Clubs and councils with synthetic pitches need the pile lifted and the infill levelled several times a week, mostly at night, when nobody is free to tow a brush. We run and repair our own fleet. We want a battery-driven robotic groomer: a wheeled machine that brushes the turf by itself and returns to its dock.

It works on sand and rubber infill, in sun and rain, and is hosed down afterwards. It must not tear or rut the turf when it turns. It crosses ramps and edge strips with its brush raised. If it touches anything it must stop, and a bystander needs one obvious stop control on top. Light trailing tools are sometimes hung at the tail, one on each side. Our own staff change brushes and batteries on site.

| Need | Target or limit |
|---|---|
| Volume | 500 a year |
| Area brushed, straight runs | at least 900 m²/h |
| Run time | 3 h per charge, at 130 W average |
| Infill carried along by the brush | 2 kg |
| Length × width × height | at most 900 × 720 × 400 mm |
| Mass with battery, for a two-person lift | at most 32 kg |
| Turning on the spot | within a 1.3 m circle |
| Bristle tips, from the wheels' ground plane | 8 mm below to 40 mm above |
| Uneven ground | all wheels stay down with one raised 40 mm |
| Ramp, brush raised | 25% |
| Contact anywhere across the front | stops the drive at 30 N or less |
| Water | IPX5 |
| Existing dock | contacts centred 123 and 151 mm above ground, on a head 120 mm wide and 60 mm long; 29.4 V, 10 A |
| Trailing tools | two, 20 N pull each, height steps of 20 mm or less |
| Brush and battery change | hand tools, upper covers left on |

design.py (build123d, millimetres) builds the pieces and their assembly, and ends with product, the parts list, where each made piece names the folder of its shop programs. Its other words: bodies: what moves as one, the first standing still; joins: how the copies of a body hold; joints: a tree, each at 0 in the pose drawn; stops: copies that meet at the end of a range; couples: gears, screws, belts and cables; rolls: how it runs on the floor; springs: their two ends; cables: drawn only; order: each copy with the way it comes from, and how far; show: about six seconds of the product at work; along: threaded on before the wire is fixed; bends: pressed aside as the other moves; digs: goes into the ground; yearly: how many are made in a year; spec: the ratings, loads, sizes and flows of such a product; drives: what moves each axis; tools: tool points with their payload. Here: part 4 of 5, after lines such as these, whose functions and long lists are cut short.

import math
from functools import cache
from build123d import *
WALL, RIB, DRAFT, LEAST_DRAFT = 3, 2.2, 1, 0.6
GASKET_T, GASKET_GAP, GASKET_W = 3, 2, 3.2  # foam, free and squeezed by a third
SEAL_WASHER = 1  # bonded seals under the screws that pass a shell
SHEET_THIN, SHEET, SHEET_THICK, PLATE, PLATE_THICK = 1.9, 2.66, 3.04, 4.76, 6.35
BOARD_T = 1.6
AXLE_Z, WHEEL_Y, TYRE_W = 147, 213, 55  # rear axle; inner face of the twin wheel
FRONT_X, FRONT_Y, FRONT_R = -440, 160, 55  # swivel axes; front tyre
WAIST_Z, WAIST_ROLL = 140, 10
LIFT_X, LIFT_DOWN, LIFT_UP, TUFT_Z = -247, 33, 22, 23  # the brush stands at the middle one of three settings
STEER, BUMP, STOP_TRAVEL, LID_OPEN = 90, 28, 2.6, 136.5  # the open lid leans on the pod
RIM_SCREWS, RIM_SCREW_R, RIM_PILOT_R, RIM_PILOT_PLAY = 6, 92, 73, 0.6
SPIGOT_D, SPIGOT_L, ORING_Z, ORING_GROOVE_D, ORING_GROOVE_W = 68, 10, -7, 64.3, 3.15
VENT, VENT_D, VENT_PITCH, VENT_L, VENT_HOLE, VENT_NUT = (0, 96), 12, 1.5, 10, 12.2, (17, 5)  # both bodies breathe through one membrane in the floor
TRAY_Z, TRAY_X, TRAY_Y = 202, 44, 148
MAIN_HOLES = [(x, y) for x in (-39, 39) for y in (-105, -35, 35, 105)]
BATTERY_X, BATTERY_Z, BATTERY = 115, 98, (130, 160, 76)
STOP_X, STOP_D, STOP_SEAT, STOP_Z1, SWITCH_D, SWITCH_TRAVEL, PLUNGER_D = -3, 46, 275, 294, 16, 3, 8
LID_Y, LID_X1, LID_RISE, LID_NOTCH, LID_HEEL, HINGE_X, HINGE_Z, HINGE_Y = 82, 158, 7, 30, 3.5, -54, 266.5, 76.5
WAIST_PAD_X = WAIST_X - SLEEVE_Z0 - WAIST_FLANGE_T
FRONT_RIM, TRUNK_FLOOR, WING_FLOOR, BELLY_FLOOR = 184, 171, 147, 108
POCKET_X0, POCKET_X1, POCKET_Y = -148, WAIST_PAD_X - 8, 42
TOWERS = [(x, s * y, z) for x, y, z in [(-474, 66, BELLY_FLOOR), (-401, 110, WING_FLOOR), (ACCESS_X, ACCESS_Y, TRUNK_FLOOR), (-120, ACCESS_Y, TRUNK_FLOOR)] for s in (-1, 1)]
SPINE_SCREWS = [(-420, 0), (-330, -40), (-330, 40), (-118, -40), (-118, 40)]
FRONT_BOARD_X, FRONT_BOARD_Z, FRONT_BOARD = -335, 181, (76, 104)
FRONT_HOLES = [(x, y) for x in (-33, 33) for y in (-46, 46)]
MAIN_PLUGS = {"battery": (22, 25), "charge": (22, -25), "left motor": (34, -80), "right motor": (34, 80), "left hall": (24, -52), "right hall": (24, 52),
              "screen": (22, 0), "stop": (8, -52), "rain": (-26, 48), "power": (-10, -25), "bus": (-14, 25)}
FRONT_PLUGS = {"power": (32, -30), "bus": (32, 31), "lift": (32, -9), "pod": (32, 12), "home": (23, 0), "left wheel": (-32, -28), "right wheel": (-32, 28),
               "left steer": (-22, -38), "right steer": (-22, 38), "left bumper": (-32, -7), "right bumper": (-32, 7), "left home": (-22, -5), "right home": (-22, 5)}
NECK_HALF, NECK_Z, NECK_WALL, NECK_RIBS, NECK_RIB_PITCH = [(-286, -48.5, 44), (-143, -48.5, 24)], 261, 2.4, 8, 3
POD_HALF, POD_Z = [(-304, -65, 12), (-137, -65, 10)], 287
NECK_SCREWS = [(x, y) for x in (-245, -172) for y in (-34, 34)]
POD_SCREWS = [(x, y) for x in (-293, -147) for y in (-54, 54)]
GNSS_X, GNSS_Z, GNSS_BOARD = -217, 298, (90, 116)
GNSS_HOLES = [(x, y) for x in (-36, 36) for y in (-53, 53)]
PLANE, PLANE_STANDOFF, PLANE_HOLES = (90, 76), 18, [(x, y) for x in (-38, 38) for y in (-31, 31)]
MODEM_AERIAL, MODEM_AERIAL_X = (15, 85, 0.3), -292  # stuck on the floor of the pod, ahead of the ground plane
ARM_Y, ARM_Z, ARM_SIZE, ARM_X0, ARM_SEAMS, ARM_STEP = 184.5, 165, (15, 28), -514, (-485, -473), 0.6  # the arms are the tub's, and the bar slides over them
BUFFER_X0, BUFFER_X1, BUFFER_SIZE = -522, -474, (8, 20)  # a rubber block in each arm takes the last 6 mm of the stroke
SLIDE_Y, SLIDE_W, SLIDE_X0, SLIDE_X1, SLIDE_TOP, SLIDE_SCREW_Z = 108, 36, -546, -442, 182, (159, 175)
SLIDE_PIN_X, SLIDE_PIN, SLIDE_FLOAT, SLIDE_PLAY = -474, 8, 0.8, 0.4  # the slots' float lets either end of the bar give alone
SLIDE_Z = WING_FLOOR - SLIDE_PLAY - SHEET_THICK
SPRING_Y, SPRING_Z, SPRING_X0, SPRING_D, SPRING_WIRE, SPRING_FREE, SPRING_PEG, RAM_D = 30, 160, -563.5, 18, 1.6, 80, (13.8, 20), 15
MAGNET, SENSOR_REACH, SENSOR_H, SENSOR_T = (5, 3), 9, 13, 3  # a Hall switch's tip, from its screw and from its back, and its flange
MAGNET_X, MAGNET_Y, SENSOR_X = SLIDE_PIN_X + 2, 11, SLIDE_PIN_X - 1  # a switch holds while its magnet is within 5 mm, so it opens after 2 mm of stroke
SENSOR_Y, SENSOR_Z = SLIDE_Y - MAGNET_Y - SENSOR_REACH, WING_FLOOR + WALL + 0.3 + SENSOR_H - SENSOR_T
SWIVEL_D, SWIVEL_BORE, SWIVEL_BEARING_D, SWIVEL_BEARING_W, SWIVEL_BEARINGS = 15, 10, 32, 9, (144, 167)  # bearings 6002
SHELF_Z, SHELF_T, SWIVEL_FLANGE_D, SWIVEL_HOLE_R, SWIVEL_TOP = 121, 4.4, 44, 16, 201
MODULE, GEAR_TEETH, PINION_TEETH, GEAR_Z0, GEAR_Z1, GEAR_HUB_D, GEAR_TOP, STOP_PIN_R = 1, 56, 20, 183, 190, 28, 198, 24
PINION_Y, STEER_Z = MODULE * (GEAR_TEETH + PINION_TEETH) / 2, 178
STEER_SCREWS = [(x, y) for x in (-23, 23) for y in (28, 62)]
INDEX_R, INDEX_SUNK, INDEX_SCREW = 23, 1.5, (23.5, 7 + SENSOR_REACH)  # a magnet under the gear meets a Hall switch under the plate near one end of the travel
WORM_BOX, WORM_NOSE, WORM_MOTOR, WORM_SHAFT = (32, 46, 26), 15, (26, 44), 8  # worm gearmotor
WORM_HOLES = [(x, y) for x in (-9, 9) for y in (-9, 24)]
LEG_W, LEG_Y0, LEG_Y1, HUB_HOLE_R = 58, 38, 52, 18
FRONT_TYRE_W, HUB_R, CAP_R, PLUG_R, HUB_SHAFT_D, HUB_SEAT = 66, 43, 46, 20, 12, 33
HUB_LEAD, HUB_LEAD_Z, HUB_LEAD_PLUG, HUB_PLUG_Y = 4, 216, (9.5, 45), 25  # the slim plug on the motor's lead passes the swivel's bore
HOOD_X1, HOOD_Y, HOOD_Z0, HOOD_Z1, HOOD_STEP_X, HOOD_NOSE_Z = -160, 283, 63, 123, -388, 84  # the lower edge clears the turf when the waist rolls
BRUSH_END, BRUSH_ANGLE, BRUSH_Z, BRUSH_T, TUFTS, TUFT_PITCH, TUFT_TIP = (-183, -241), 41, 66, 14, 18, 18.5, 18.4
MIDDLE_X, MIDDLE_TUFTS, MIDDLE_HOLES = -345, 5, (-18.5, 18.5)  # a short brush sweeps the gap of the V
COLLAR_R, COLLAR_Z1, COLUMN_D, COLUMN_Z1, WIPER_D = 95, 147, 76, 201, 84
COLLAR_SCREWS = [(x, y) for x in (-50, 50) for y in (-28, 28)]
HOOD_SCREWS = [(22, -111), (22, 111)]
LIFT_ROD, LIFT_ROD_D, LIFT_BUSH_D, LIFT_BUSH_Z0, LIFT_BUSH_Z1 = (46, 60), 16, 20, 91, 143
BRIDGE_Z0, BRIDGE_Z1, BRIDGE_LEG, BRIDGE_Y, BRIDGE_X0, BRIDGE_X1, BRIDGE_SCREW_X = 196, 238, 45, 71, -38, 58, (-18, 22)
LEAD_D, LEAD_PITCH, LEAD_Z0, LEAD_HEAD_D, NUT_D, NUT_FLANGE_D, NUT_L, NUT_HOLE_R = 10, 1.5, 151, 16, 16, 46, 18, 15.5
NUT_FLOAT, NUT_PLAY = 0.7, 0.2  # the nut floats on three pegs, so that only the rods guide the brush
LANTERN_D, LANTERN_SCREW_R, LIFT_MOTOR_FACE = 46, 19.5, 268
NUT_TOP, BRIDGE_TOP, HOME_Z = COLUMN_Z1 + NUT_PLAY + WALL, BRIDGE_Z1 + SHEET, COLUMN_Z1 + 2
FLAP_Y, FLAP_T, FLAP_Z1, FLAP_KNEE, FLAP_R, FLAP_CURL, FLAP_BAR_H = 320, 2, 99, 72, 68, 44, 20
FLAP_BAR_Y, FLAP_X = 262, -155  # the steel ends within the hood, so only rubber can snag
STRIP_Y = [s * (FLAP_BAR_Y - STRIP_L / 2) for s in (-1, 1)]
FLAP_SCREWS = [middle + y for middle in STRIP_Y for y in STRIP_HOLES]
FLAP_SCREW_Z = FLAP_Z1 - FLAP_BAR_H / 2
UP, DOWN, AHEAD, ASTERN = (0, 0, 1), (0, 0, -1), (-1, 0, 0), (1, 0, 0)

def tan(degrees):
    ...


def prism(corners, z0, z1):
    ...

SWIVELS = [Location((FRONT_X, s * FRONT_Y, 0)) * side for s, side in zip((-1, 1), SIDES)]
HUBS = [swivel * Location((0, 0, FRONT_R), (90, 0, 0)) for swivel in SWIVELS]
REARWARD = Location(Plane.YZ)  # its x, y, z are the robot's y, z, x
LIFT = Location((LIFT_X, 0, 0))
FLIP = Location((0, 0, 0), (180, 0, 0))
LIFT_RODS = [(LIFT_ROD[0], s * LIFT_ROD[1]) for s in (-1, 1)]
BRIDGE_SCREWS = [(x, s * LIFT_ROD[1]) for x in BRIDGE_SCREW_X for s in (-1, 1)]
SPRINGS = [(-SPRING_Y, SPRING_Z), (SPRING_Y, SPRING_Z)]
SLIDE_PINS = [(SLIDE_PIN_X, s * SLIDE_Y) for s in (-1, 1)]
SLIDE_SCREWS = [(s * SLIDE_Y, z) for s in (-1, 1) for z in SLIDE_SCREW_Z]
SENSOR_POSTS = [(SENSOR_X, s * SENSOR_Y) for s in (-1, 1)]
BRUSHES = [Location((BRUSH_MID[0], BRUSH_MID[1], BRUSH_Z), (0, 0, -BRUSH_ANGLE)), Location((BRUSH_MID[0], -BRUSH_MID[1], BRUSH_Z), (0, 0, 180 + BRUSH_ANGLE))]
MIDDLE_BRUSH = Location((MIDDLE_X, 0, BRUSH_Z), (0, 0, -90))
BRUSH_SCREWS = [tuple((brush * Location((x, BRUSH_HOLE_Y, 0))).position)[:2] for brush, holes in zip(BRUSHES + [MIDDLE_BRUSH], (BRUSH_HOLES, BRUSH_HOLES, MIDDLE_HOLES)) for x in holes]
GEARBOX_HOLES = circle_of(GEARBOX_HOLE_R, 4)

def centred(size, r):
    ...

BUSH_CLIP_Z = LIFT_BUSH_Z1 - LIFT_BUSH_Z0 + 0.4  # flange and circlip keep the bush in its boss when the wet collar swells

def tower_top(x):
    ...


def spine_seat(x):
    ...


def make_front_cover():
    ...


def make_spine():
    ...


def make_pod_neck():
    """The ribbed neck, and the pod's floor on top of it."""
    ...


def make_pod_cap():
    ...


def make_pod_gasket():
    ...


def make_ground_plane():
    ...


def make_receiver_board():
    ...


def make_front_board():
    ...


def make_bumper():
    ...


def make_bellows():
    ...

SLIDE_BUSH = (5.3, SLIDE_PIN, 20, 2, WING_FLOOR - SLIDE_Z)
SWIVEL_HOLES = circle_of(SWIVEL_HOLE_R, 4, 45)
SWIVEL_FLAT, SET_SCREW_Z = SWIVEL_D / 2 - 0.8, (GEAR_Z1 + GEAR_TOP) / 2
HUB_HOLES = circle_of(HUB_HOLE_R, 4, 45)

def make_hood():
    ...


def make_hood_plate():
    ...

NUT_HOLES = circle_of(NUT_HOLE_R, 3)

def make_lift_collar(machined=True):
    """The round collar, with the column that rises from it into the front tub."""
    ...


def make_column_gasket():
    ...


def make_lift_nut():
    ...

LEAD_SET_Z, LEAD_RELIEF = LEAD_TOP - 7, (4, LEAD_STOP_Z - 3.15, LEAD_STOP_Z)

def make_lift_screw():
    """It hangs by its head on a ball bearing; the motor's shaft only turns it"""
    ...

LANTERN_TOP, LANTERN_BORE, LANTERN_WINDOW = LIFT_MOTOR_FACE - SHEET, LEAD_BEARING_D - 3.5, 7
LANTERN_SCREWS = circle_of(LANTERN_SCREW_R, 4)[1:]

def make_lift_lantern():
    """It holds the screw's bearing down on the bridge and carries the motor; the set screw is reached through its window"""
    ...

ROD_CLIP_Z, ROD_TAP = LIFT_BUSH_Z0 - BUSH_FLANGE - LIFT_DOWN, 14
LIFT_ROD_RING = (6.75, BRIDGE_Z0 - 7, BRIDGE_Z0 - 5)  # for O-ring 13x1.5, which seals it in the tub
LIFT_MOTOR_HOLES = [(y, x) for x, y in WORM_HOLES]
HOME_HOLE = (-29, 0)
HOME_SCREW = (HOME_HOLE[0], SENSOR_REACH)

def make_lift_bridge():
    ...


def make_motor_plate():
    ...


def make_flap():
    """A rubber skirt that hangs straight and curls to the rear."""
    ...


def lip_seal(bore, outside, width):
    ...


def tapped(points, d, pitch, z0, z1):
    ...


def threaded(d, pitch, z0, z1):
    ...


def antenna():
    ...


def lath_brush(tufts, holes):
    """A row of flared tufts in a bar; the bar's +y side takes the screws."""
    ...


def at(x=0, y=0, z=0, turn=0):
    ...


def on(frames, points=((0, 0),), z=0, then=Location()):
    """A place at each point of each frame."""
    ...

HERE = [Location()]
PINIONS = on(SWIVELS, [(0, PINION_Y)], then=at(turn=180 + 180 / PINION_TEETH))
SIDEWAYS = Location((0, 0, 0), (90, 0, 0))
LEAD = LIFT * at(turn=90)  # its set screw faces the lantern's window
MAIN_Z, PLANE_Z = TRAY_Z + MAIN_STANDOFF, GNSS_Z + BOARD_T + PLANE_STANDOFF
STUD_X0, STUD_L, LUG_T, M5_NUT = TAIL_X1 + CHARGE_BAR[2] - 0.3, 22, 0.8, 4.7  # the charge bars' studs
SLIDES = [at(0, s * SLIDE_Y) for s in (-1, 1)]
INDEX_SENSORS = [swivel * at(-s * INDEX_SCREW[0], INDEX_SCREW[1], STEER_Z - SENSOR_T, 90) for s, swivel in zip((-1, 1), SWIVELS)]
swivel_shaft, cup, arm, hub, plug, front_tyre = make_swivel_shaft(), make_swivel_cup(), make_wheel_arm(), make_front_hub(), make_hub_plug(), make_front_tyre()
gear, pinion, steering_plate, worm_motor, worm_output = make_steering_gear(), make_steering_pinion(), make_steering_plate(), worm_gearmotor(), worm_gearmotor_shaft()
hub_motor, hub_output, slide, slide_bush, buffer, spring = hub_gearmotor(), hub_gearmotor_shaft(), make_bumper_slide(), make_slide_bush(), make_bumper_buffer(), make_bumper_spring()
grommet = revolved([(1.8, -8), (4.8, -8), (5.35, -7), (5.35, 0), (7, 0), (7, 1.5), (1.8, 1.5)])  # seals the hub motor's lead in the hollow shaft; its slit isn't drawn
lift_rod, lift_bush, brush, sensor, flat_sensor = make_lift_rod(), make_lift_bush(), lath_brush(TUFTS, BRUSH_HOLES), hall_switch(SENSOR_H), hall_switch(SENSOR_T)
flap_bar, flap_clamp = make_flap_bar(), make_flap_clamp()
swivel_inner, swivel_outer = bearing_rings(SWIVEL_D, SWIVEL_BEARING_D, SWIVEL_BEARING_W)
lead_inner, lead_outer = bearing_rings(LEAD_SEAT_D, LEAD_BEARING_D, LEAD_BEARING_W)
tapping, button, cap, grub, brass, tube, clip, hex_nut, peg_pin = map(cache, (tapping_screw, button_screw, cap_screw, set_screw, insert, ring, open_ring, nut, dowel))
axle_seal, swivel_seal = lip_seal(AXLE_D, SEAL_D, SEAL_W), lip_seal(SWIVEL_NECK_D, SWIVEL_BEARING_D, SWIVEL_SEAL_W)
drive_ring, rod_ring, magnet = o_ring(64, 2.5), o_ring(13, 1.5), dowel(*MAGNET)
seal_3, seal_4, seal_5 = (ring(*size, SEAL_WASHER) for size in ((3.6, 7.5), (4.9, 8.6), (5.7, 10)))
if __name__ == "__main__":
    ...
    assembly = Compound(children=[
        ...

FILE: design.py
        at() * make_front_cover(),  # Front cover-1
        *[at(x, y, tower_top(x) - WALL) * FLIP * seal_4 for x, y, _ in TOWERS],  # Front cover washer
        *[at(x, y, tower_top(x) - WALL - SEAL_WASHER) * FLIP * tapping(4.2, 16) for x, y, _ in TOWERS],  # Front cover screw
        at(FRONT_BOARD_X, 0, FRONT_BOARD_Z) * make_front_board(),  # Front board-1
        *[p * tapping(2.9, 9.5) for p in on([at(FRONT_BOARD_X)], FRONT_HOLES, FRONT_BOARD_Z + BOARD_T)],  # Front board screw
        at() * make_spine(),  # Spine-1
        *[at(x, y, spine_seat(x) - 4.2) * FLIP * tapping(3.5, 16) for x, y in SPINE_SCREWS],  # Spine screw
        at() * make_pod_neck(),  # Pod neck-1
        *[p * tapping(3.5, 16) for p in on(HERE, NECK_SCREWS, NECK_Z - WALL, FLIP)],  # Neck screw
        at(z=POD_Z + WALL) * make_pod_gasket(),  # Pod gasket-1
        at() * make_pod_cap(),  # Pod cap-1
        *[p * brass(3, 6) for p in on(HERE, POD_SCREWS, POD_Z + WALL, FLIP)],  # Pod insert
        *[p * seal_3 for p in on(HERE, POD_SCREWS, POD_Z, FLIP)],  # Pod washer
        *[p * button(3, 10) for p in on(HERE, POD_SCREWS, POD_Z - SEAL_WASHER, FLIP)],  # Pod screw
        at(GNSS_X, 0, GNSS_Z) * make_receiver_board(),  # Receiver board-1
        *[p * tapping(2.9, 9.5) for p in on([at(GNSS_X)], GNSS_HOLES, GNSS_Z + BOARD_T)],  # Receiver screw
        at(GNSS_X, 0, PLANE_Z - SHEET_THIN) * make_ground_plane(),  # Ground plane-1
        *[p * tube(3, 4.2, PLANE_STANDOFF) for p in on([at(GNSS_X)], PLANE_HOLES, PLANE_Z, FLIP)],  # Plane standoff
        *[p * button(3, 6) for p in on([at(GNSS_X)], PLANE_HOLES, GNSS_Z, FLIP)],  # Plane screw
        at(GNSS_X, 0, PLANE_Z) * antenna(),  # Antenna-1
        at(MODEM_AERIAL_X, 0, POD_Z + WALL) * prism(centred(MODEM_AERIAL, 1), 0, MODEM_AERIAL[2]),  # Modem antenna-1
        # bumper
        REARWARD * make_bumper(),  # Bumper-1
        *[p * brass(5) for p in on([REARWARD], SLIDE_SCREWS, SLIDE_X0)],  # Bumper insert
        *[p * slide for p in SLIDES],  # Bumper slide
        *[p * button(5, 10) for p in on([REARWARD], SLIDE_SCREWS, SLIDE_X0 + SHEET_THICK)],  # Slide screw
        *[at(MAGNET_X, s * (SLIDE_Y - MAGNET_Y), SLIDE_Z) * magnet for s in (-1, 1)],  # Bumper magnet
        *[p * slide_bush for p in on(HERE, SLIDE_PINS, SLIDE_Z)],  # Slide bush
        *[p * button(5, 12) for p in on(HERE, SLIDE_PINS, SLIDE_Z - SLIDE_BUSH[3], FLIP)],  # Bush screw
        *[p * spring for p in on([REARWARD], SPRINGS, SPRING_X0)],  # Bumper spring
        *[at(0, s * ARM_Y + BUFFER_SIZE[0] / 2, ARM_Z) * SIDEWAYS * buffer for s in (-1, 1)],  # Bumper buffer
        REARWARD * make_bellows(),  # Bellows-1
        *[at(SENSOR_X, s * SENSOR_Y, SENSOR_Z + SENSOR_T, -s * 90) * FLIP * sensor for s in (-1, 1)],  # Bumper sensor
        *[p * tapping(2.9, 9.5) for p in on(HERE, SENSOR_POSTS, SENSOR_Z + SENSOR_T)],  # Sensor screw
        # steering and front wheels
        *[p * at(z=z) * swivel_outer for p in SWIVELS for z in SWIVEL_BEARINGS],  # Swivel bearing outer
        *[p * at(z=z) * swivel_inner for p in SWIVELS for z in SWIVEL_BEARINGS],  # Swivel bearing inner
        *[p * swivel_seal for p in on(SWIVELS, z=SWIVEL_BEARINGS[0] - 0.5, then=FLIP)],  # Swivel seal
        *[p * steering_plate for p in on(SWIVELS, z=STEER_Z)],  # Steering plate
        *[p * tapping(3.5, 16) for p in on(SWIVELS, STEER_SCREWS, STEER_Z + SHEET_THICK)],  # Steering plate screw
        *[p * flat_sensor for p in INDEX_SENSORS],  # Steering sensor
        *[p * FLIP * button(3, 6) for p in INDEX_SENSORS],  # Steering sensor screw
        *[p * worm_motor for p in on(SWIVELS, [(0, PINION_Y)], STEER_Z)],  # Steering gearmotor
        *[p * worm_output for p in on(PINIONS, z=STEER_Z)],  # Steering gearmotor shaft
        *[p * button(3, 8) for p in on(on(SWIVELS, [(0, PINION_Y)]), WORM_HOLES, STEER_Z + SHEET_THICK)],  # Steering motor screw
        *[p * pinion for p in PINIONS],  # Steering pinion
        *[p * grub(5) for p in on(PINIONS, [(0, -WORM_SHAFT / 2 - 4)], SET_SCREW_Z, SIDEWAYS)],  # Pinion set screw
        *[p * gear for p in SWIVELS],  # Steering gear
        *[p * magnet for p in on(SWIVELS, [(0, INDEX_R)], GEAR_Z0 + INDEX_SUNK, FLIP)],  # Steering magnet
        *[p * grub(8) for p in on(SWIVELS, [(0, -SWIVEL_FLAT - 8)], SET_SCREW_Z, SIDEWAYS)],  # Gear set screw
        *[p * peg_pin(4, 12) for p in on(SWIVELS, [(0, -STOP_PIN_R)], STEER_Z)],  # Steering stop pin
        *[p * clip(14.3, 18.7, 1, 2) for p in on(SWIVELS, z=GEAR_TOP, then=at(turn=180))],  # Swivel circlip
        *[p * grommet for p in on(SWIVELS, z=SWIVEL_TOP)],  # Swivel grommet
        *[p * tube(HUB_LEAD, *HUB_LEAD_PLUG) for p in on(SWIVELS, [(0, HUB_PLUG_Y + HUB_LEAD_PLUG[1])], HUB_LEAD_Z, SIDEWAYS)],  # Hub lead plug
        *[p * swivel_shaft for p in SWIVELS],  # Swivel shaft
        *[p * cup for p in SWIVELS],  # Swivel cup
        *[p * arm for p in HUBS],  # Wheel arm
        *[p * at(x, y, SHELF_Z - SHELF_T + (LEG_Y1 - 4 - y - 3) * tan(LEAST_DRAFT)) * FLIP * button(4, 12) for p in SWIVELS for x, y in SWIVEL_HOLES],  # Arm screw
        *[p * hub_motor for p in HUBS],  # Hub gearmotor
        *[p * hub_output for p in HUBS],  # Hub gearmotor shaft
        *[p * cap(4, 12) for p in on(HUBS, HUB_HOLES, -LEG_Y0 - 4, FLIP)],  # Hub motor screw
        *[p * hub for p in HUBS],  # Front hub
        *[p * front_tyre for p in HUBS],  # Front tyre
        *[p * tube(5.3, 18, 1.5) for p in on(HUBS, z=HUB_SEAT)],  # Hub washer
        *[p * button(5, 12) for p in on(HUBS, z=HUB_SEAT + 1.5)],  # Hub screw
        *[p * plug for p in HUBS],  # Hub plug
        # lift and brush
        LIFT * make_lift_bridge(),  # Lift bridge-1
        *[p * tapping(4.2, 16) for p in on([LIFT], BRIDGE_SCREWS, BRIDGE_Z0 + SHEET)],  # Bridge screw
        LEAD * make_lift_screw(),  # Lift screw-1
        LEAD * at(z=BRIDGE_TOP) * lead_outer,  # Lift bearing outer-1
        LEAD * at(z=BRIDGE_TOP) * lead_inner,  # Lift bearing inner-1
        LEAD * at(z=BRIDGE_TOP - 1) * clip(11.5, 15, 1, 2),  # Lift circlip-1
        LEAD * at(0, -LEAD_HEAD_D / 2, LEAD_SET_Z) * SIDEWAYS * grub(5),  # Lift set screw-1
        LIFT * make_lift_lantern(),  # Lift lantern-1
        LIFT * at(z=LANTERN_TOP) * make_motor_plate(),  # Motor plate-1
        *[p * cap(3, 30) for p in on([LIFT], LANTERN_SCREWS, LIFT_MOTOR_FACE)],  # Lantern screw
        LIFT * at(z=LIFT_MOTOR_FACE) * FLIP * at(turn=-90) * worm_motor,  # Lift gearmotor-1
        LEAD * at(z=LIFT_MOTOR_FACE) * FLIP * at(turn=180) * worm_output,  # Lift gearmotor shaft-1
        *[p * button(3, 8) for p in on([LIFT], LIFT_MOTOR_HOLES, LANTERN_TOP, FLIP)],  # Lift motor screw
        LIFT * at(*HOME_SCREW, BRIDGE_TOP + SENSOR_T, 90) * FLIP * sensor,  # Home sensor-1
        LIFT * at(*HOME_SCREW, BRIDGE_TOP + SENSOR_T) * button(3, 6),  # Home sensor screw-1
        LIFT * at(z=TRUNK_FLOOR + 2.5) * lip_seal(COLUMN_D - 0.2, WIPER_D + 0.7, 6),  # Column wiper-1
        *[p * lift_rod for p in on([LIFT], LIFT_RODS)],  # Lift rod
        *[p * rod_ring for p in on([LIFT], LIFT_RODS, sum(LIFT_ROD_RING[1:]) / 2)],  # Rod O-ring
        *[p * tube(6.4, 12, 1.6) for p in on([LIFT], LIFT_RODS, BRIDGE_Z0 + SHEET)],  # Rod washer
        *[p * button(6, 16) for p in on([LIFT], LIFT_RODS, BRIDGE_Z0 + SHEET + 1.6)],  # Rod screw
        *[p * clip(12, 23, 1.3, 10.3) for p in on([LIFT], LIFT_RODS, ROD_CLIP_Z - 1.3, at(turn=-90))],  # Rod clip
        LIFT * make_lift_collar(),  # Lift collar-1
        LIFT * at(z=HOOD_Z1 + GASKET_GAP - GASKET_T) * make_column_gasket(),  # Column gasket-1
        *[p * lift_bush for p in on([LIFT], LIFT_RODS, LIFT_BUSH_Z0)],  # Lift bush
        *[p * clip(19, 24.2, 1.2, 2) for p in on([LIFT], LIFT_RODS, LIFT_BUSH_Z0 + BUSH_CLIP_Z)],  # Bush circlip
        LIFT * at(z=COLUMN_Z1 + NUT_PLAY) * FLIP * make_lift_nut(),  # Lift nut-1
        *[p * tube(4.3, 12, 1) for p in on([LIFT], NUT_HOLES, NUT_TOP)],  # Nut washer
        *[p * tapping(3.5, 16) for p in on([LIFT], NUT_HOLES, NUT_TOP + 1)],  # Nut screw
        LIFT * at(*HOME_HOLE, HOME_Z) * magnet,  # Home magnet-1
        at() * make_hood(),  # Hood-1
        LIFT * at(z=HOOD_Z1 - WALL - PLATE_THICK) * make_hood_plate(),  # Hood plate-1
        *[p * button(5, 12) for p in on([LIFT], COLLAR_SCREWS, HOOD_Z1 + WALL)],  # Collar screw
        *[p * button(5, 10) for p in on([LIFT], HOOD_SCREWS, HOOD_Z1)],  # Hood screw
        *[p * brush for p in BRUSHES],  # Brush
        MIDDLE_BRUSH * lath_brush(MIDDLE_TUFTS, MIDDLE_HOLES),  # Middle brush-1
        *[p * brass(5) for p in on(HERE, BRUSH_SCREWS, BRUSH_Z + BRUSH_T, FLIP)],  # Hood insert
        *[p * button(5, 20) for p in on(HERE, BRUSH_SCREWS, BRUSH_Z, FLIP)],  # Brush screw
        *[REARWARD * at(y, FLAP_SCREW_Z, FLAP_X - WALL - PLATE) * flap_bar for y in STRIP_Y],  # Flap bar
        at() * make_flap(),  # Flap-1
        *[REARWARD * at(y, FLAP_SCREW_Z, FLAP_X + FLAP_T) * flap_clamp for y in STRIP_Y],  # Flap clamp
        *[REARWARD * at(y, FLAP_SCREW_Z, FLAP_X + FLAP_T + SHEET) * button(4, 12) for y in FLAP_SCREWS],  # Flap screw
    ])


# ================================================================ product
def made(name, material, finish, **more):
    return {name: {"folder": name.lower().replace(" ", "_"), "material": material, "finish": finish, **more}}


def bought(what, *names, **more):
    return {name: {"bought": what, **more} for name in names}


def n(name, *numbers):
    """Copies by number: n("Pin", 3) is the third, n("Pin", 1, 4) the first to the fourth."""
    return [f"{name}-{k}" for k in range(numbers[0], numbers[-1] + 1)]


def one(*names):
    return [f"{name}-1" for name in names]


def side_of(k, *counted):
    """The copies on side k (1 left, 2 right) of each name, or of each (name, copies a side)."""
    pairs = [(item, 1) if isinstance(item, str) else item for item in counted]
    return [copy for name, count in pairs for copy in n(name, (k - 1) * count + 1, k * count)]


def join(kind, copies, others):
    """Each copy with its own other, or all with the same one."""
    return [[a, b, kind] for a, b in zip(copies, others * (len(copies) // len(others)))]


def put(copies, way=None, travel=40, **more):
    return {"put": copies, **({"from": list(way), "travel": travel} if way else {}), **more}


def group(name, *steps):
    return {"group": name, "steps": list(steps)}


SIDE_NAMES, OUT, IN = {1: "left", 2: "right"}, {1: (0, -1, 0), 2: (0, 1, 0)}, {1: (0, 1, 0), 2: (0, -1, 0)}
GLOSS, MATT, TYRE = "black plastic", "#2b2b2d plastic", "#242425 rubber"
REAR_MOTOR = "brushless geared motor 24 V 70 W, planetary 96:1, 36.5 rpm, with Hall sensors and spring-applied brake 24 V 0.1 N m"
HUB_MOTOR = "brushless geared hub motor 24 V 25 W, planetary 35:1, 100 rpm, sealed, with Hall sensors"
STEERING_MOTOR = "worm geared DC motor 24 V 12 W, 45 rpm, 0.9 N m, with magnetic encoder"
LIFT_GEARMOTOR = "worm geared DC motor 24 V 15 W, 160 rpm, 0.35 N m, with magnetic encoder"
STOP_SWITCH = "stop push switch 16 mm, two NC contacts, 30 V 2 A, 3 mm travel, spring return, IP67 with its panel O-ring"

pieces = {
    **made("Rear tub", "PP-GF30", MATT), **made("Rear cover", "ASA", GLOSS), **made("Display lid", "ASA", MATT), **made("Stop button", "ASA", "#d8202a plastic"),
    **made("Tail panel", "PP-GF30", MATT), **made("Charge bar", "stainless steel 304", "stainless steel"), **made("Board tray", "aluminium 5052-H32", "aluminium"),
    **made("Battery strap", "stainless steel 304", "stainless steel"), **made("Battery pad", "foam", "black foam"),
    **{name: entry for place in ("Rear", "Tail", "Front", "Screen", "Pod", "Column") for name, entry in made(f"{place} gasket", "foam", "black foam").items()},  # closed-cell EPDM foam, self-adhesive where it is glued
    **made("Main board", "FR4", "green"), **made("Front board", "FR4", "green"), **made("Receiver board", "FR4", "green"),
    **made("Left bracket", "mild steel S235", "black paint"), **made("Right bracket", "mild steel S235", "black paint"), **made("Tool hanger", "mild steel S235", "black paint"), **made("Rear box", "ASA", MATT),
    **made("Drive housing", "aluminium 6061-T6", "aluminium"), **made("Wheel shaft", "stainless steel 303", "stainless steel"), **made("Bearing spacer", "aluminium 6061-T6", "aluminium"),
    **made("Hub insert", "free-cutting steel 11SMnPb30", "zinc steel"), **made("Inner rim", "PA6-GF30", MATT), **made("Outer rim", "PA6-GF30", MATT), **made("Rear tyre", "rubber EPDM", TYRE), **made("Wheel cover", "ASA", MATT),
    **made("Waist pivot", "stainless steel 303", "blackened steel"), **made("Waist sleeve", "aluminium 6061-T6", "black anodised aluminium"), **made("Waist bush", "acetal (POM)", "white plastic"),
    **made("Front tub", "PP-GF30", MATT), **made("Front cover", "ASA", GLOSS), **made("Spine", "ASA", GLOSS), **made("Pod neck", "ASA", MATT), **made("Pod cap", "ASA", GLOSS), **made("Ground plane", "aluminium 5052-H32", "aluminium"),
    **made("Bumper", "PP", MATT), **made("Bellows", "rubber EPDM", "black rubber"), **made("Bumper slide", "stainless steel 304", "blackened steel"),
    **made("Bumper spring", "stainless steel 304", "stainless steel"), **made("Slide bush", "brass C360", "brass"), **made("Bumper buffer", "rubber EPDM", "black rubber"),
    **made("Steering plate", "aluminium 5052-H32", "aluminium"), **made("Steering gear", "steel C45", "blackened steel"), **made("Steering pinion", "steel C45", "blackened steel"),
    **made("Swivel shaft", "stainless steel 303", "stainless steel"), **made("Swivel cup", "PA6-GF30", MATT), **made("Wheel arm", "PA6-GF30", MATT),
    **made("Front hub", "PA6-GF30", MATT), **made("Front tyre", "rubber EPDM", TYRE), **made("Hub plug", "TPE", MATT),
    **made("Lift bridge", "mild steel S235", "zinc steel"), **made("Lift rod", "stainless steel 303", "stainless steel"), **made("Lift bush", "acetal (POM)", "black plastic"), **made("Lift collar", "PA6-GF30", MATT),
    **made("Lift lantern", "aluminium 6061-T6", "aluminium"), **made("Motor plate", "mild steel S235", "zinc steel"),
    **made("Lift screw", "stainless steel 303", "stainless steel", threads=threaded(LEAD_D, LEAD_PITCH, LEAD_Z0, LEAD_RELIEF[1])),
    **made("Lift nut", "brass C360", "brass", threads=tapped([(0, 0)], LEAD_D, LEAD_PITCH, -WALL, NUT_L - WALL)),
    **made("Hood", "ASA", "#323234 plastic"), **made("Hood plate", "aluminium 5052-H32", "aluminium"),
    **made("Flap", "rubber EPDM", TYRE), **made("Flap bar", "mild steel S235", "black paint"), **made("Flap clamp", "mild steel S235", "black paint"),
    **bought(REAR_MOTOR, "Rear gearmotor", material="steel", finish="aluminium", grams=1820, threads=tapped(GEARBOX_HOLES, 4, 0.7, -SPIGOT_L, -SPIGOT_L - 10)),
    **bought(REAR_MOTOR, "Rear gearmotor shaft", material="steel", finish="steel", grams=110),
    **bought(HUB_MOTOR, "Hub gearmotor", material="aluminium", finish="#2b2b2d paint", grams=720, threads=tapped(HUB_HOLES, 4, 0.7, -LEG_Y0, 11 - LEG_Y0)),
    **bought(HUB_MOTOR, "Hub gearmotor shaft", material="steel", finish="steel", grams=110, threads=tapped([(0, 0)], 5, 0.8, HUB_SEAT - 0.3, HUB_SEAT - 14.3)),
    **{name + part: {"bought": what, "material": "steel", "finish": "zinc steel", **more} for name, what in (("Steering gearmotor", STEERING_MOTOR), ("Lift gearmotor", LIFT_GEARMOTOR))
       for part, more in (("", {"grams": 190, "threads": tapped(WORM_HOLES, 3, 0.5, 0, -8)}), (" shaft", {"grams": 20}))},
    **bought("lithium-ion battery pack 7S6P 25.9 V 18 Ah, with protection board, thermistor, sockets and remote on/off input", "Battery", material="ABS", finish="#1f4f9f plastic", grams=2950),
    **bought("touchscreen module 4.3 inch 5 V 1.5 W, sealed, with on/off key", "Touchscreen", material="glass", finish="#15202b plastic", grams=110),
    **bought(STOP_SWITCH, "Stop switch", material="PA6", finish="black plastic", grams=14, threads=threaded(SWITCH_D, 1, 0, -12)),
    **bought(STOP_SWITCH, "Stop plunger", material="PA6", finish="black plastic", grams=2),
    **bought("panel nut M16x1", "Switch nut", material="brass", finish="nickel", grams=3, threads=tapped([(0, 0)], SWITCH_D, 1, 0, 3)),

    **bought("screw-in membrane vent M12x1.5, ePTFE, IP67 with its O-ring, 4 l/min at 70 mbar", "Vent", material="PA6", finish="black plastic", grams=2, threads=threaded(VENT_D, VENT_PITCH, 0, -VENT_L)),
    **bought("panel nut M12x1.5", "Vent nut", material="PA6", finish="black plastic", grams=1, threads=tapped([(0, 0)], VENT_D, VENT_PITCH, 0, VENT_NUT[1])),
    **bought("active multi-band GNSS patch antenna 45 x 45, 3.3 V", "Antenna", material="ceramic", finish="#d9d2c0 plastic", grams=60),
    **bought("wideband LTE antenna 85 x 15, 698 to 2700 MHz, 50 ohm, self-adhesive, with U.FL lead", "Modem antenna", material="FR4", finish="black plastic", grams=2),
    **bought("Hall switch 5 V, flange mount, with a 13 mm nose", "Bumper sensor", "Home sensor", material="PA6", finish="black plastic", grams=3),
    **bought("Hall switch 5 V, flange mount, flat", "Steering sensor", material="PA6", finish="black plastic", grams=2),
    **bought("in-line plug and socket for hub motors, 8 poles, keyed, 3 A, 9.5 across", "Hub lead plug", material="PA6", finish="black plastic", grams=6),
    **bought("lath brush 330 x 32, 18 tufts of PP bristle, 43 trim", "Brush", material="PP", finish="#d6c416 plastic", grams=220),
    **bought("lath brush 90 x 32, 5 tufts of PP bristle, 43 trim", "Middle brush", material="PP", finish="#d6c416 plastic", grams=60),
    **bought("BEARING 6003", "Axle bearing outer", "Axle bearing inner"), **bought("BEARING 6002", "Swivel bearing outer", "Swivel bearing inner"), **bought("BEARING 6001", "Lift bearing outer", "Lift bearing inner"),
    **bought("knurled pin 3x8, stainless", "Hinge pin", material="stainless steel 304", finish="stainless steel", grams=0.4),
    **bought("self-adhesive thermal gap pad 20x16x7, 3 W/m K", "Heat pad", material="silicone", finish="#7f8fa8 rubber", grams=6),
    **bought("ring terminal M5 for 2.5 mm2", "Ring terminal", material="copper", finish="tin", grams=0.5),  # its barrel, crimped on the charge lead, isn't drawn
    **{name: {"bought": f"bonded sealing washer {size}, stainless with an EPDM lip", "material": "stainless steel 304", "finish": "stainless steel", "grams": 0.3} for size, names in
       (("3.6x7.5x1", ("Probe washer", "Pod washer")), ("4.9x8.6x1", ("Rear cover washer", "Front cover washer", "Gearbox washer")), ("5.7x10x1", ("Charge washer",))) for name in names},
    **bought("shaft seal 17x30x7 NBR", "Axle seal", material="rubber NBR", finish="black rubber", grams=5),
    **bought("shaft seal 20x32x7 NBR, with dust lip", "Swivel seal", material="rubber NBR", finish="black rubber", grams=5),
    **bought("wiper seal 76x84x6 NBR", "Column wiper", material="rubber NBR", finish="black rubber", grams=6),
    **bought("V-ring seal 38 NBR", "Waist seal", material="rubber NBR", finish="black rubber", grams=2),
    **bought("rubber buffer sleeve 6x10x11.5", "Waist buffer", material="rubber NBR", finish="black rubber", grams=1),
    **bought("slit cable grommet for 4 mm cable in a 10 mm bore, EPDM", "Swivel grommet", material="rubber EPDM", finish="black rubber", grams=1),
    **bought("ORING 64x2.5", "Drive O-ring"), **bought("ORING 28x1.5", "Pivot O-ring"), **bought("ORING 40x1.5", "Sleeve O-ring"), **bought("ORING 13x1.5", "Rod O-ring"),
    **{name: {"bought": what, "material": "spring steel", "finish": "blackened steel", "flexible": True, "grams": grams} for name, what, grams in
       (("Bore circlip", "circlip DIN 472 35", 3.5), ("Axle circlip", "circlip DIN 471 17", 0.8), ("Swivel circlip", "circlip DIN 471 15", 0.7), ("Waist circlip", "circlip DIN 471 30", 3.3),
        ("Lift circlip", "circlip DIN 471 12", 0.5))},
    **bought("circlip DIN 471 20, stainless", "Bush circlip", material="spring steel", finish="stainless steel", flexible=True, grams=1.3),
    **bought("DIN6799 12", "Rod clip"), **bought("MAGNET 5x3", "Bumper magnet", "Home magnet", "Steering magnet"),
    **bought("INSERT M5x8", "Rear tub insert", "Front tub insert", "Rim insert", "Hood insert", "Bumper insert"), **bought("INSERT M3x6", "Pod insert"),
    **bought("STANDOFF M3x8", "Tray standoff"), **bought("STANDOFF M3x18", "Plane standoff"), **bought("STUD M6x20", "Knob stud"), **bought("STUD M6x8", "Guide stud"),
    **bought("ISO2338 4x12", "Steering stop pin"), **bought("ISO2338 6x18", "Buffer pin"),
    **bought("TAPPING 2.9x9.5", "Front board screw", "Receiver screw", "Sensor screw"), **bought("TAPPING 2.9x13", "Screen screw"),
    **bought("TAPPING 3.5x16", "Spine screw", "Neck screw", "Nut screw", "Steering plate screw"), **bought("TAPPING 3.5x9.5", "Tray screw", "Strap screw"),
    **bought("TAPPING 4.2x16", "Rear cover screw", "Front cover screw", "Bridge screw"), **bought("ISO7380 M5x20", "Brush screw", finish="stainless steel"),
    **bought("ISO7380 M3x6", "Main board screw", "Plane screw", "Steering sensor screw", "Home sensor screw"), **bought("ISO7380 M3x6", "Box screw", finish="stainless steel"),
    **bought("ISO7380 M3x8", "Steering motor screw", "Lift motor screw"), **bought("ISO7380 M3x10", "Rain probe", finish="stainless steel"),
    **bought("ISO7380 M4x12", "Arm screw", "Flap screw", finish="stainless steel"), **bought("ISO7380 M6x16", "Rod screw"), **bought("ISO7089 M6", "Rod washer"),
    **bought(f"ROD M5x{STUD_L}", "Charge stud", finish="stainless steel"), **bought("ISO7380 M5x10", "Bracket screw", "Rim screw", "Hood screw", "Slide screw", finish="stainless steel"),
    **bought("ISO7380 M5x12", "Tail screw", "Pivot screw", "Sleeve screw", "Hub screw", "Collar screw", "Bush screw", finish="stainless steel"), **bought("ISO7380 M6x25", "Wheel bolt", finish="stainless steel"),
    **bought("ISO7380 M3x10", "Pod screw", material="stainless steel 304", finish="blackened steel"), **bought("ISO4762 M3x30", "Lantern screw"),
    **bought("ISO4762 M4x12", "Hub motor screw", finish="stainless steel"), **bought("ISO4762 M4x25", "Gearbox screw", finish="stainless steel"), **bought("ISO4762 M5x16", "Flange screw", finish="stainless steel"),
    **bought("ISO4026 M4x5", "Pinion set screw", "Lift set screw"), **bought("ISO4026 M4x8", "Gear set screw"),
    **bought("ISO4032 M5", "Charge nut", "Terminal nut", finish="stainless steel"), **bought("DIN466 M6", "Hanger knob", finish="blackened steel"),
    **bought("ISO4032 M3", "Probe nut"), **bought("fender washer 4.3x12x1", "Nut washer", material="stainless steel 304", finish="stainless steel", grams=0.8),
    **bought("fender washer 5.3x18x1.5", "Hub washer", material="stainless steel 304", finish="stainless steel", grams=3),
    **bought("fender washer 6.4x18x1.6", "Wheel washer", material="stainless steel 304", finish="blackened steel", grams=2.8),
}

bodies = {
    "rear": one("Rear tub"),
    "front": one("Front tub", "Front gasket", "Front cover", "Front board", "Spine", "Pod neck", "Pod gasket", "Pod cap", "Receiver board", "Ground plane", "Antenna", "Waist sleeve", "Sleeve O-ring", "Bellows",
                 "Modem antenna", "Lift bridge", "Lift bearing outer", "Lift lantern", "Motor plate", "Lift gearmotor", "Home sensor", "Home sensor screw", "Column wiper")
    + [copy for name, count in [("Waist bush", 2), ("Sleeve screw", 4), ("Front tub insert", 6), ("Front cover screw", len(TOWERS)), ("Front cover washer", len(TOWERS)),
                                ("Front board screw", 4), ("Spine screw", len(SPINE_SCREWS)), ("Neck screw", 4), ("Pod insert", 4), ("Pod washer", 4), ("Slide bush", 2), ("Bush screw", 2),
                                ("Pod screw", 4), ("Receiver screw", 4), ("Plane standoff", 4), ("Plane screw", 4), ("Bumper buffer", 2), ("Bumper spring", 2), ("Bumper sensor", 2), ("Sensor screw", 2),
                                ("Swivel bearing outer", 4), ("Swivel seal", 2), ("Steering plate", 2), ("Steering plate screw", 8), ("Steering gearmotor", 2), ("Steering motor screw", 8),
                                ("Steering sensor", 2), ("Steering sensor screw", 2), ("Hub lead plug", 2), ("Bridge screw", len(BRIDGE_SCREWS)), ("Lantern screw", len(LANTERN_SCREWS)),
                                ("Lift motor screw", 4), ("Lift rod", 2), ("Rod O-ring", 2), ("Rod washer", 2), ("Rod screw", 2), ("Rod clip", 2)] for copy in n(name, 1, count)],
    "brush": one("Lift collar", "Column gasket", "Lift nut", "Home magnet", "Hood", "Hood plate", "Middle brush", "Flap")
    + [copy for name, count in [("Lift bush", 2), ("Bush circlip", 2), ("Nut washer", 3), ("Nut screw", 3), ("Collar screw", 4), ("Hood screw", 2), ("Brush", 2), ("Hood insert", len(BRUSH_SCREWS)),
                                ("Brush screw", len(BRUSH_SCREWS)), ("Flap bar", 2), ("Flap clamp", 2), ("Flap screw", len(FLAP_SCREWS))] for copy in n(name, 1, count)],
    "lift screw": one("Lift screw", "Lift bearing inner", "Lift circlip", "Lift set screw", "Lift gearmotor shaft"),
    "bumper": one("Bumper") + [copy for name, count in [("Bumper insert", 4), ("Bumper slide", 2), ("Slide screw", 4), ("Bumper magnet", 2)] for copy in n(name, 1, count)],
    "stop button": one("Stop button", "Stop plunger"),
    "lid": one("Display lid"),
}
joins = (join("press", n("Rear tub insert", 1, 20), one("Rear tub")) + join("press", n("Front tub insert", 1, 6), one("Front tub")) + join("press", n("Bumper insert", 1, 4), one("Bumper"))
         + join("press", n("Tray standoff", 1, len(MAIN_HOLES)), one("Board tray")) + join("press", n("Plane standoff", 1, 4), one("Ground plane")) + join("press", n("Hinge pin", 1, 2), one("Rear cover"))
         + join("press", n("Hood insert", 1, len(BRUSH_SCREWS)), one("Hood")) + join("press", n("Waist bush", 1, 2), one("Waist sleeve")) + join("press", n("Lift bush", 1, 2), one("Lift collar"))
         + join("press", n("Swivel bearing outer", 1, 4) + n("Swivel seal", 1, 2) + one("Column wiper", "Bellows"), one("Front tub")) + join("press", n("Buffer pin", 1, 2) + one("Waist seal"), one("Waist pivot"))
         + join("press", n("Pod insert", 1, 4), one("Pod cap")) + join("press", n("Knob stud", 1, 2) + n("Guide stud", 1, 2), one("Left bracket", "Right bracket"))
         + join("press", n("Waist buffer", 1, 2), n("Buffer pin", 1, 2)) + join("snap", one("Waist circlip"), one("Waist pivot"))
         + join("press", one("Lift bearing inner"), one("Lift screw")) + join("snap", one("Lift circlip"), one("Lift screw")) + join("snap", n("Rod clip", 1, 2), n("Lift rod", 1, 2))
         + join("snap", n("Bush circlip", 1, 2), n("Lift bush", 1, 2))
         + join("overmould", n("Inner rim", 1, 2), n("Hub insert", 1, 2)) + join("press", n("Bumper buffer", 1, 2), one("Front tub"))
         + join("glue", n("Bumper magnet", 1, 2) + n("Steering magnet", 1, 2), n("Bumper slide", 1, 2) + n("Steering gear", 1, 2))
         + join("glue", one("Antenna", "Home magnet", "Battery pad", "Heat pad", "Stop button"), one("Ground plane", "Lift collar", "Battery strap", "Board tray", "Stop plunger"))
         + join("glue", one("Screen gasket", "Pod gasket", "Column gasket", "Modem antenna"), one("Rear cover", "Pod neck", "Lift collar", "Pod neck"))
         + join("glue", one("Spine", "Pod neck"), one("Front cover", "Spine")))  # beads of sealant make cover, spine and neck one watertight lid
joints = [
    {"name": "waist", "type": "hinge", "on": "rear", "moves": "front", "at": [WAIST_PAD_X, 0, WAIST_Z], "axis": [1, 0, 0], "range": [-WAIST_ROLL, WAIST_ROLL], "holds_by": "load"},  # uneven ground rolls it
    {"name": "lift", "type": "slide", "on": "front", "moves": "brush", "at": [LIFT_X, 0, TRUNK_FLOOR], "axis": [0, 0, 1], "range": [-LIFT_DOWN, LIFT_UP]},
    {"name": "lift screw", "type": "hinge", "on": "front", "moves": "lift screw", "at": [LIFT_X, 0, BRIDGE_Z1], "axis": [0, 0, 1]},
    {"name": "bumper", "type": "slide", "on": "front", "moves": "bumper", "at": [SLIDE_PIN_X, 0, SLIDE_Z], "axis": [1, 0, 0], "range": [0, BUMP]},
    {"name": "stop", "type": "slide", "on": "rear", "moves": "stop button", "at": [STOP_X, 0, STOP_SEAT], "axis": [0, 0, -1], "range": [0, STOP_TRAVEL], "holds_by": one("Stop switch", "Stop plunger")},
    {"name": "lid", "type": "hinge", "on": "rear", "moves": "lid", "at": [HINGE_X, 0, HINGE_Z], "axis": [0, -1, 0], "range": [0, LID_OPEN], "holds_by": "hand"},  # its weight keeps it shut, and open past the upright
]
couples = [{"follows": "lift screw", "drive": "lift", "ratio": -360 / LEAD_PITCH, "between": one("Lift screw", "Lift nut")}]
drives = [{"joint": "lift", "by": one("Lift gearmotor", "Lift gearmotor shaft"), "rated": 200, "peak": 400, "speed": 4}]
for k, side in SIDE_NAMES.items():
    y = OUT[k][1]
    bodies[f"{side} wheel"] = side_of(k, "Wheel shaft", "Rear gearmotor shaft", ("Axle bearing inner", 2), "Axle circlip", "Hub insert", "Inner rim", "Outer rim", ("Rear tyre", 2),
                                      ("Rim insert", RIM_SCREWS), ("Rim screw", RIM_SCREWS), "Wheel cover", "Wheel washer", "Wheel bolt")
    bodies[f"{side} swivel"] = side_of(k, "Swivel shaft", ("Swivel bearing inner", 2), "Steering gear", "Steering magnet", "Gear set screw", "Steering stop pin", "Swivel circlip", "Swivel grommet", "Swivel cup", "Wheel arm",
                                       ("Arm screw", 4), "Hub gearmotor", ("Hub motor screw", 4))
    bodies[f"{side} pinion"] = side_of(k, "Steering pinion", "Pinion set screw", "Steering gearmotor shaft")
    bodies[f"{side} front wheel"] = side_of(k, "Front hub", "Front tyre", "Hub gearmotor shaft", "Hub washer", "Hub screw", "Hub plug")
    for kind, copies, other in [("press", [("Axle bearing outer", 2), "Axle seal"], "Drive housing"), ("snap", ["Bore circlip"], "Drive housing"), ("press", [("Axle bearing inner", 2)], "Wheel shaft"),
                                ("snap", ["Axle circlip"], "Wheel shaft"), ("press", [("Rim insert", RIM_SCREWS)], "Inner rim"), ("press", [("Swivel bearing inner", 2), "Swivel grommet"], "Swivel shaft"),
                                ("snap", ["Swivel circlip"], "Swivel shaft"), ("press", ["Steering stop pin"], "Steering gear"), ("press", ["Hub plug"], "Front hub"), ("glue", ["Front tyre"], "Front hub")]:
        joins += join(kind, side_of(k, *copies), side_of(k, other))
    joins += join("press", side_of(k, ("Rear tyre", 2)), side_of(k, "Inner rim", "Outer rim"))  # stretched on over the rims' keys
    joints += [
        {"name": f"{side} wheel", "type": "hinge", "on": "rear", "moves": f"{side} wheel", "at": [0, y * WHEEL_Y, AXLE_Z], "axis": [0, -1, 0]},
        {"name": f"{side} steer", "type": "hinge", "on": "front", "moves": f"{side} swivel", "at": [FRONT_X, y * FRONT_Y, SWIVEL_BEARINGS[1]], "axis": [0, 0, 1], "range": [-STEER, STEER]},
        {"name": f"{side} pinion", "type": "hinge", "on": "front", "moves": f"{side} pinion", "at": [FRONT_X, y * (FRONT_Y - PINION_Y), STEER_Z], "axis": [0, 0, 1]},
        {"name": f"{side} front wheel", "type": "hinge", "on": f"{side} swivel", "moves": f"{side} front wheel", "at": [FRONT_X, y * FRONT_Y, FRONT_R], "axis": [0, -1, 0]},
    ]
    couples.append({"follows": f"{side} pinion", "drive": f"{side} steer", "ratio": -GEAR_TEETH / PINION_TEETH, "between": side_of(k, "Steering pinion", "Steering gear")})
    drives += [
        {"joint": f"{side} wheel", "by": side_of(k, "Rear gearmotor", "Rear gearmotor shaft"), "rated": 13, "peak": 25, "speed": 219},
        {"joint": f"{side} steer", "by": side_of(k, "Steering gearmotor", "Steering gearmotor shaft"), "rated": 2.4, "peak": 4.5, "speed": 96},
        {"joint": f"{side} front wheel", "by": side_of(k, "Hub gearmotor", "Hub gearmotor shaft"), "rated": 2, "peak": 3.8, "speed": 600},
    ]


def rear_drive_steps(k):
    s, side = lambda *counted: side_of(k, *counted), SIDE_NAMES[k]
    bearing = lambda number: n("Axle bearing outer", number) + n("Axle bearing inner", number)
    # the inboard bearing is pressed onto the bare shaft; the outboard one is backed through the empty seal seat as that shaft goes in
    return [group(f"{side} drive", put(s("Drive housing")), put(bearing(2 * k), IN[k], 70), put(s("Bearing spacer"), IN[k], 60),
                  group(f"{side} axle", put(s("Wheel shaft")), put(bearing(2 * k - 1), OUT[k], 90)),
                  put([f"@{side} axle"], IN[k], 120), put(s("Bore circlip"), IN[k]), put(s("Axle circlip"), OUT[k], 60), put(s("Axle seal"), OUT[k], 50), put(s("Drive O-ring"), IN[k], 20),
                  put(s("Rear gearmotor", "Rear gearmotor shaft"), IN[k]), put(s(("Gearbox washer", 4)), OUT[k]), put(s(("Gearbox screw", 4)), OUT[k])),
            put(n("Rear tub insert", 4 * k - 3, 4 * k), OUT[k], 15), put([f"@{side} drive"], OUT[k], 165), put(s(("Flange screw", 4)), OUT[k])]


def rear_wheel_steps(k):
    s, side = lambda *counted: side_of(k, *counted), SIDE_NAMES[k]
    return [group(f"{side} twin", put(s("Hub insert")), put(s("Inner rim"), OUT[k], 60), put(s(("Rim insert", RIM_SCREWS)), OUT[k], 15), put(n("Rear tyre", 2 * k - 1), OUT[k], 70), put(n("Rear tyre", 2 * k), OUT[k], 70),
                  put(s("Outer rim"), OUT[k], 70), put(s(("Rim screw", RIM_SCREWS)), OUT[k], 70)),
            put([f"@{side} twin"], OUT[k], 60), put(s("Wheel cover"), OUT[k], 80), put(s("Wheel washer"), OUT[k], 100), put(s("Wheel bolt"), OUT[k], 100)]


def swivel_steps(k):
    s, side = lambda *counted: side_of(k, *counted), SIDE_NAMES[k]
    bearing = lambda number: n("Swivel bearing outer", number) + n("Swivel bearing inner", number)
    screw_way = tuple((PINIONS[k - 1] * at(0, -1)).position - PINIONS[k - 1].position)
    # the lower bearing is backed through the empty upper seat as the bare shaft goes in; the shaft's flange then stands on the anvil for the upper bearing
    return [put(bearing(2 * k - 1), DOWN, 50), put(s("Swivel seal"), DOWN, 50), put(s("Swivel shaft"), DOWN, 100), put(bearing(2 * k), UP, 50),
            group(f"{side} steering", put(s("Steering plate")), put(s("Steering gearmotor", "Steering gearmotor shaft"), DOWN), put(s(("Steering motor screw", 4)), UP, 25),
                  put(s("Steering pinion"), UP, 25), put(s("Pinion set screw"), screw_way, 15), put(s("Steering sensor"), DOWN), put(s("Steering sensor screw"), DOWN)),
            put([f"@{side} steering"], UP, 70), put(s(("Steering plate screw", 4)), UP),
            put(s("Swivel cup"), DOWN, 25), put(s("Wheel arm"), DOWN, 25), put(s(("Arm screw", 4)), DOWN, 20),
            put(s("Hub gearmotor", "Hub gearmotor shaft"), OUT[k], 80), put(s(("Hub motor screw", 4)), IN[k], 25), put(s("Front tyre"), OUT[k], 80), put(s("Front hub"), OUT[k], 80),
            put(s("Hub washer"), OUT[k], 15), put(s("Hub screw"), OUT[k], 25), put(s("Hub plug"), OUT[k], 15),
            group(f"{side} gear", put(s("Steering gear")), put(s("Steering stop pin"), DOWN, 15), put(s("Steering magnet"), DOWN, 15)),
            put([f"@{side} gear"], UP), put(s("Gear set screw"), OUT[k], 20), put(s("Swivel circlip"), UP, 15), put(s("Swivel grommet"), UP, 15), put(s("Hub lead plug"), UP, 15)]


def box_steps(k):
    s, side = lambda *counted: side_of(k, *counted), SIDE_NAMES[k]
    return [group(f"{side} box", put(one(f"{side.title()} bracket")), put(s("Knob stud", "Guide stud"), IN[k], 30), put(s("Rear box"), UP, 60), put(s(("Box screw", 2)), AHEAD, 20),
                  put(s("Tool hanger"), OUT[k], 30), put(s("Hanger knob"), OUT[k], 30)),
            put([f"@{side} box"], ASTERN), put(s(("Bracket screw", 2)), ASTERN)]


order = [
    put(one("Rear tub")), put(one("Vent"), DOWN, 15), put(one("Vent nut"), UP, 130),
    *rear_drive_steps(1), *rear_drive_steps(2), put(n("Rear tub insert", 9, 12), AHEAD, 15), put(n("Rear tub insert", 13, 20), ASTERN, 15),
    group("pivot", put(one("Waist pivot")), put(n("Buffer pin", 1, 2), AHEAD, 25), put(one("Waist seal"), AHEAD, 60), put(n("Waist buffer", 1, 2), AHEAD, 20), put(one("Pivot O-ring"), ASTERN, 15)),
    put(["@pivot"], AHEAD), put(n("Pivot screw", 1, 4), AHEAD, 25),
    group("front chassis", put(one("Front tub")), put(n("Front tub insert", 1, 4), ASTERN, 15), put(n("Front tub insert", 5, 6), DOWN, 50),
          group("sleeve", put(one("Waist sleeve")), put(n("Waist bush", 1), ASTERN, 20), put(n("Waist bush", 2), AHEAD, 20), put(one("Sleeve O-ring"), AHEAD)),
          put(["@sleeve"], ASTERN, 50), put(n("Sleeve screw", 1, 4), ASTERN, 25),
          put(one("Bellows"), AHEAD), put(n("Bumper spring", 1, 2), AHEAD, 60), put(n("Bumper buffer", 1, 2), AHEAD, 50),
          group("bumper", put(one("Bumper")), put(n("Bumper insert", 1, 4), ASTERN, 30), put(n("Bumper slide", 1, 2), ASTERN), put(n("Slide screw", 1, 4), ASTERN, 30), put(n("Bumper magnet", 1, 2), UP, 10)),
          put(["@bumper"], AHEAD, 130), put(n("Slide bush", 1, 2), DOWN), put(n("Bush screw", 1, 2), DOWN), put(n("Bumper sensor", 1, 2), UP), put(n("Sensor screw", 1, 2), UP),
          *swivel_steps(1), *swivel_steps(2), put(one("Column wiper"), UP, 50), put(one("Front board"), UP, 50), put(n("Front board screw", 1, 4), UP, 50),
          put(one("Lift bridge"), UP), put(n("Bridge screw", 1, len(BRIDGE_SCREWS)), UP), put(one("Home sensor"), UP, 20), put(one("Home sensor screw"), UP, 20),
          *(group(f"{side} rod", put(n("Lift rod", k)), put(n("Rod O-ring", k), UP, 25)) for k, side in SIDE_NAMES.items()),
          *(put([f"@{side} rod"], DOWN, 50) for side in SIDE_NAMES.values()), put(n("Rod washer", 1, 2), UP, 20), put(n("Rod screw", 1, 2), UP, 30)),
    put(["@front chassis"], AHEAD, 70), put(one("Waist circlip"), path=[[-8, 0, 0], [0, 0, 90]]),
    group("brush", put(one("Hood")), put(n("Hood insert", 1, len(BRUSH_SCREWS)), DOWN, 50), put(one("Hood plate"), DOWN, 80), put(n("Hood screw", 1, 2), UP, 15),
          group("collar", put(one("Lift collar")), put(n("Lift bush", 1, 2), DOWN, 60), put(n("Bush circlip", 1, 2), UP, 15), put(one("Column gasket"), DOWN),
                put(one("Lift nut"), UP, 35), put(n("Nut washer", 1, 3), UP, 20), put(n("Nut screw", 1, 3), UP, 25), put(one("Home magnet"), UP, 20)),
          put(["@collar"], UP), put(n("Collar screw", 1, 4), UP),
          put(n("Flap bar", 1, 2), DOWN, 60), put(one("Flap"), ASTERN), put(n("Flap clamp", 1, 2), ASTERN), put(n("Flap screw", 1, len(FLAP_SCREWS)), ASTERN, 20),
          put(n("Brush", 1, 2) + one("Middle brush"), DOWN, 50), put(n("Brush screw", 1, len(BRUSH_SCREWS)), DOWN, 70)),
    put(["@brush"], DOWN, 220), put(n("Rod clip", 1, 2), path=[[-22, 0, 0], [0, 0, -80]]),
    # the screw is run into the nut by its head before the motor goes on, so the lift is built and stripped without power
    group("lead screw", put(one("Lift screw")), put(one("Lift bearing outer", "Lift bearing inner"), DOWN, 105), put(one("Lift circlip"), DOWN, 95)),
    put(["@lead screw"], UP, 95, lead=LEAD_PITCH, at=[LIFT_X, 0, 0]), put(one("Lift lantern"), UP),
    group("lift motor", put(one("Motor plate")), put(one("Lift gearmotor", "Lift gearmotor shaft"), UP, 30), put(n("Lift motor screw", 1, 4), DOWN, 20)),
    put(["@lift motor"], UP), put(n("Lantern screw", 1, len(LANTERN_SCREWS)), UP, 60), put(one("Lift set screw"), ASTERN, 25),
    put(one("Battery"), UP, 130), group("strap", put(one("Battery strap")), put(one("Battery pad"), DOWN, 15)), put(["@strap"], UP), put(n("Strap screw", 1, 2), UP, 25),
    group("tail", put(one("Tail panel")), put(n("Charge bar", 1, 2), ASTERN, 15), put(n("Charge stud", 1, 4), ASTERN, 30), put(n("Charge washer", 1, 4), AHEAD), put(n("Charge nut", 1, 4), AHEAD),
          put(n("Ring terminal", 1, 2), AHEAD), put(n("Terminal nut", 1, 2), AHEAD)),
    put(one("Tail gasket"), ASTERN, 15), put(["@tail"], ASTERN), put(n("Tail screw", 1, 4), ASTERN),
    group("tray", put(one("Board tray")), put(n("Tray standoff", 1, len(MAIN_HOLES)), DOWN, 15), put(one("Heat pad"), UP, 15), put(one("Main board"), UP, 15), put(n("Main board screw", 1, len(MAIN_HOLES)), UP, 15)),
    put(["@tray"], UP), put(n("Tray screw", 1, 4), UP, 25),
    group("rear top", put(one("Rear cover")), put(one("Screen gasket"), UP, 50), put(one("Touchscreen"), UP, 50), put(n("Screen screw", 1, 4), UP), put(one("Stop switch", "Stop plunger"), UP), put(one("Switch nut"), DOWN),
          put(n("Probe washer", 1, 2), UP, 20), put(n("Rain probe", 1, 2), UP, 20), put(n("Probe nut", 1, 2), DOWN, 20), put(one("Stop button"), UP, 20), put(one("Display lid"), UP), *(put(n("Hinge pin", k), OUT[k], 15) for k in SIDE_NAMES)),
    put(one("Rear gasket"), UP), put(["@rear top"], UP, 100), put(n("Rear cover washer", 1, 6), UP), put(n("Rear cover screw", 1, 6), UP),
    group("front top", put(one("Pod neck")),
          group("receiver", put(one("Ground plane")), put(n("Plane standoff", 1, 4), UP, 25), put(one("Antenna"), UP, 15), put(one("Receiver board"), DOWN, 15), put(n("Plane screw", 1, 4), DOWN, 15)),
          put(["@receiver"], UP, 20), put(n("Receiver screw", 1, 4), UP), put(one("Modem antenna"), UP), put(one("Pod gasket"), UP, 60),
          group("cap", put(one("Pod cap")), put(n("Pod insert", 1, 4), DOWN, 15)), put(["@cap"], UP, 60), put(n("Pod washer", 1, 4), DOWN), put(n("Pod screw", 1, 4), DOWN),
          put(one("Spine"), DOWN), put(n("Neck screw", 1, 4), DOWN, 50), put(one("Front cover"), DOWN), put(n("Spine screw", 1, len(SPINE_SCREWS)), DOWN, 70)),
    put(one("Front gasket"), UP, 130), put(["@front top"], UP, 120), put(n("Front cover washer", 1, len(TOWERS)), DOWN, 200), put(n("Front cover screw", 1, len(TOWERS)), DOWN, 200),
    *box_steps(1), *box_steps(2), *rear_wheel_steps(1), *rear_wheel_steps(2),
]


def lead(d, *legs, finish="black rubber"):
    """A cable along straight runs, bent at each corner to a little over three diameters; a leg is (body, corner, corner, ...)."""
    corners = [(body, Vector(*point)) for body, *points in legs for point in points]
    runs = [(b - a).normalized() for (_, a), (_, b) in zip(corners, corners[1:])]
    through = [(*corners[0], runs[0])]
    for (body, point), come, go in zip(corners[1:], runs, runs[1:]):
        reach = 3.2 * d * tan(come.get_angle(go) / 2)
        through += [(body, point - come * reach, come), (body, point + go * reach, go)]
    through.append((*corners[-1], runs[-1]))
    return {"d": d, "finish": finish, "through": [[body, [round(v, 2) for v in point], [round(v, 3) for v in way]] for body, point, way in through]}


def into(plug, z, high=6, aside=0):
    """The last two corners of a lead that comes down from z into a plug of the main or the front board."""
    board, x0, top = (MAIN_PLUGS, 0, MAIN_Z) if plug[0] == "main" else (FRONT_PLUGS, FRONT_BOARD_X, FRONT_BOARD_Z)
    x, y = board[plug[1]]
    return [(x0 + x, y + aside, z), (x0 + x, y + aside, top + BOARD_T + high)]


def into_pack(y):
    """The last corners of a lead that comes over the battery and down to a socket in its rear face, behind the hatch."""
    face = BATTERY_X + BATTERY[0] / 2
    return [(face + 12, y, PACK_TOP + 5), (face + 12, y, PACK_TOP - 22), (face, y, PACK_TOP - 22)]


def through_waist(d, plug, s, high):
    """A harness from the main board down its front notch, through the hollow pivot, and along the lift's side to the front board."""
    y, z = 3.2 * s, WAIST_Z - 4.5
    return lead(d, ("rear", *into(("main", plug), 239, high)[::-1], (-38, y, 239), (-38, y, z)),
                ("front", (POCKET_X0 + 8, y, z), (POCKET_X0 + 8, y, 210), (-175, s * SIDE_RUN, 210), (-288, s * SIDE_RUN, 210), *into(("front", plug), 210, high)))


# Rails: VBAT 25.9 V (29.4 V full) from the pack, through a 20 A fuse on the main board; the charge bars feed it 10 A through a 15 A fuse and a diode.
#   The screen's on/off key switches the pack's output by a two-core lead of its own.
#   Main board: 12 V 1 A (gate drivers) and 5 V 1 A (screen, Hall sensors) from step-down modules, 3.3 V 0.3 A (controller, tilt sensor, CAN, Bluetooth).
#   Front board: VBAT through a 10 A fuse and the waist's power harness; 5 V 1 A (Hall sensors, pod) and 3.3 V 0.2 A (controller, encoders). Receiver board: 3.3 V 0.5 A from that 5 V.
# Rear gearmotors, 3.6 A rated, 7 A peak: a six-MOSFET bridge each on the main board, with an enable for each leg, by a phase lead and a Hall lead; the controller brakes them by shorting the phases.
#   Their spring-applied brakes are released by a chopped 24 V from the main board, only while RUN is live and the controller drives; the coils' wires share the Hall leads.
# Hub gearmotors, 1.3 A rated, 2.5 A peak: a DRV8313 each on the front board, by one eight-core lead through the hollow swivel shaft. The controller reads and limits their current
#   at a shunt, is told of a trip, and can reset the drivers.
# Steering and lift gearmotors, 1 A peak: a DRV8871 each on the front board, by a six-core lead that carries the encoder too; their worms hold them.
# Hall switches of bumper, lift and steering: inputs of the front board, a lead each. Rain probes and touchscreen: the main board. Both antennas: coax to the receiver board.
# Stop button: one NC contact is read by the controller; the other feeds RUN, without which all gate and motor drivers shut down. RUN goes forward with CAN in the bus harness.
#   The brakes hold the rear wheels while the button is down, and once it is let go until the machine is started anew on the screen.
SIDE_RUN, TRAY_RUN, PACK_TOP, RED = BRIDGE_LEG + 7, TRAY_X + 3.2, BATTERY_Z + BATTERY[2], "#b01818 rubber"
LIFT_MOTOR_END, LIFT_MOTOR_Z = LIFT_X + WORM_BOX[1] - WORM_NOSE + WORM_MOTOR[1], LIFT_MOTOR_FACE + WORM_BOX[2] / 2
DOME_LOOP, SCREEN_LOOP = 115, 80  # the rear cover's leads lie in loops, so that it lifts far enough for a hand to reach their plugs
CHARGE_LOOP = 120  # and the charge leads in loops over the pack, so that the tail panel can lie on the rear cover while the pack slides out
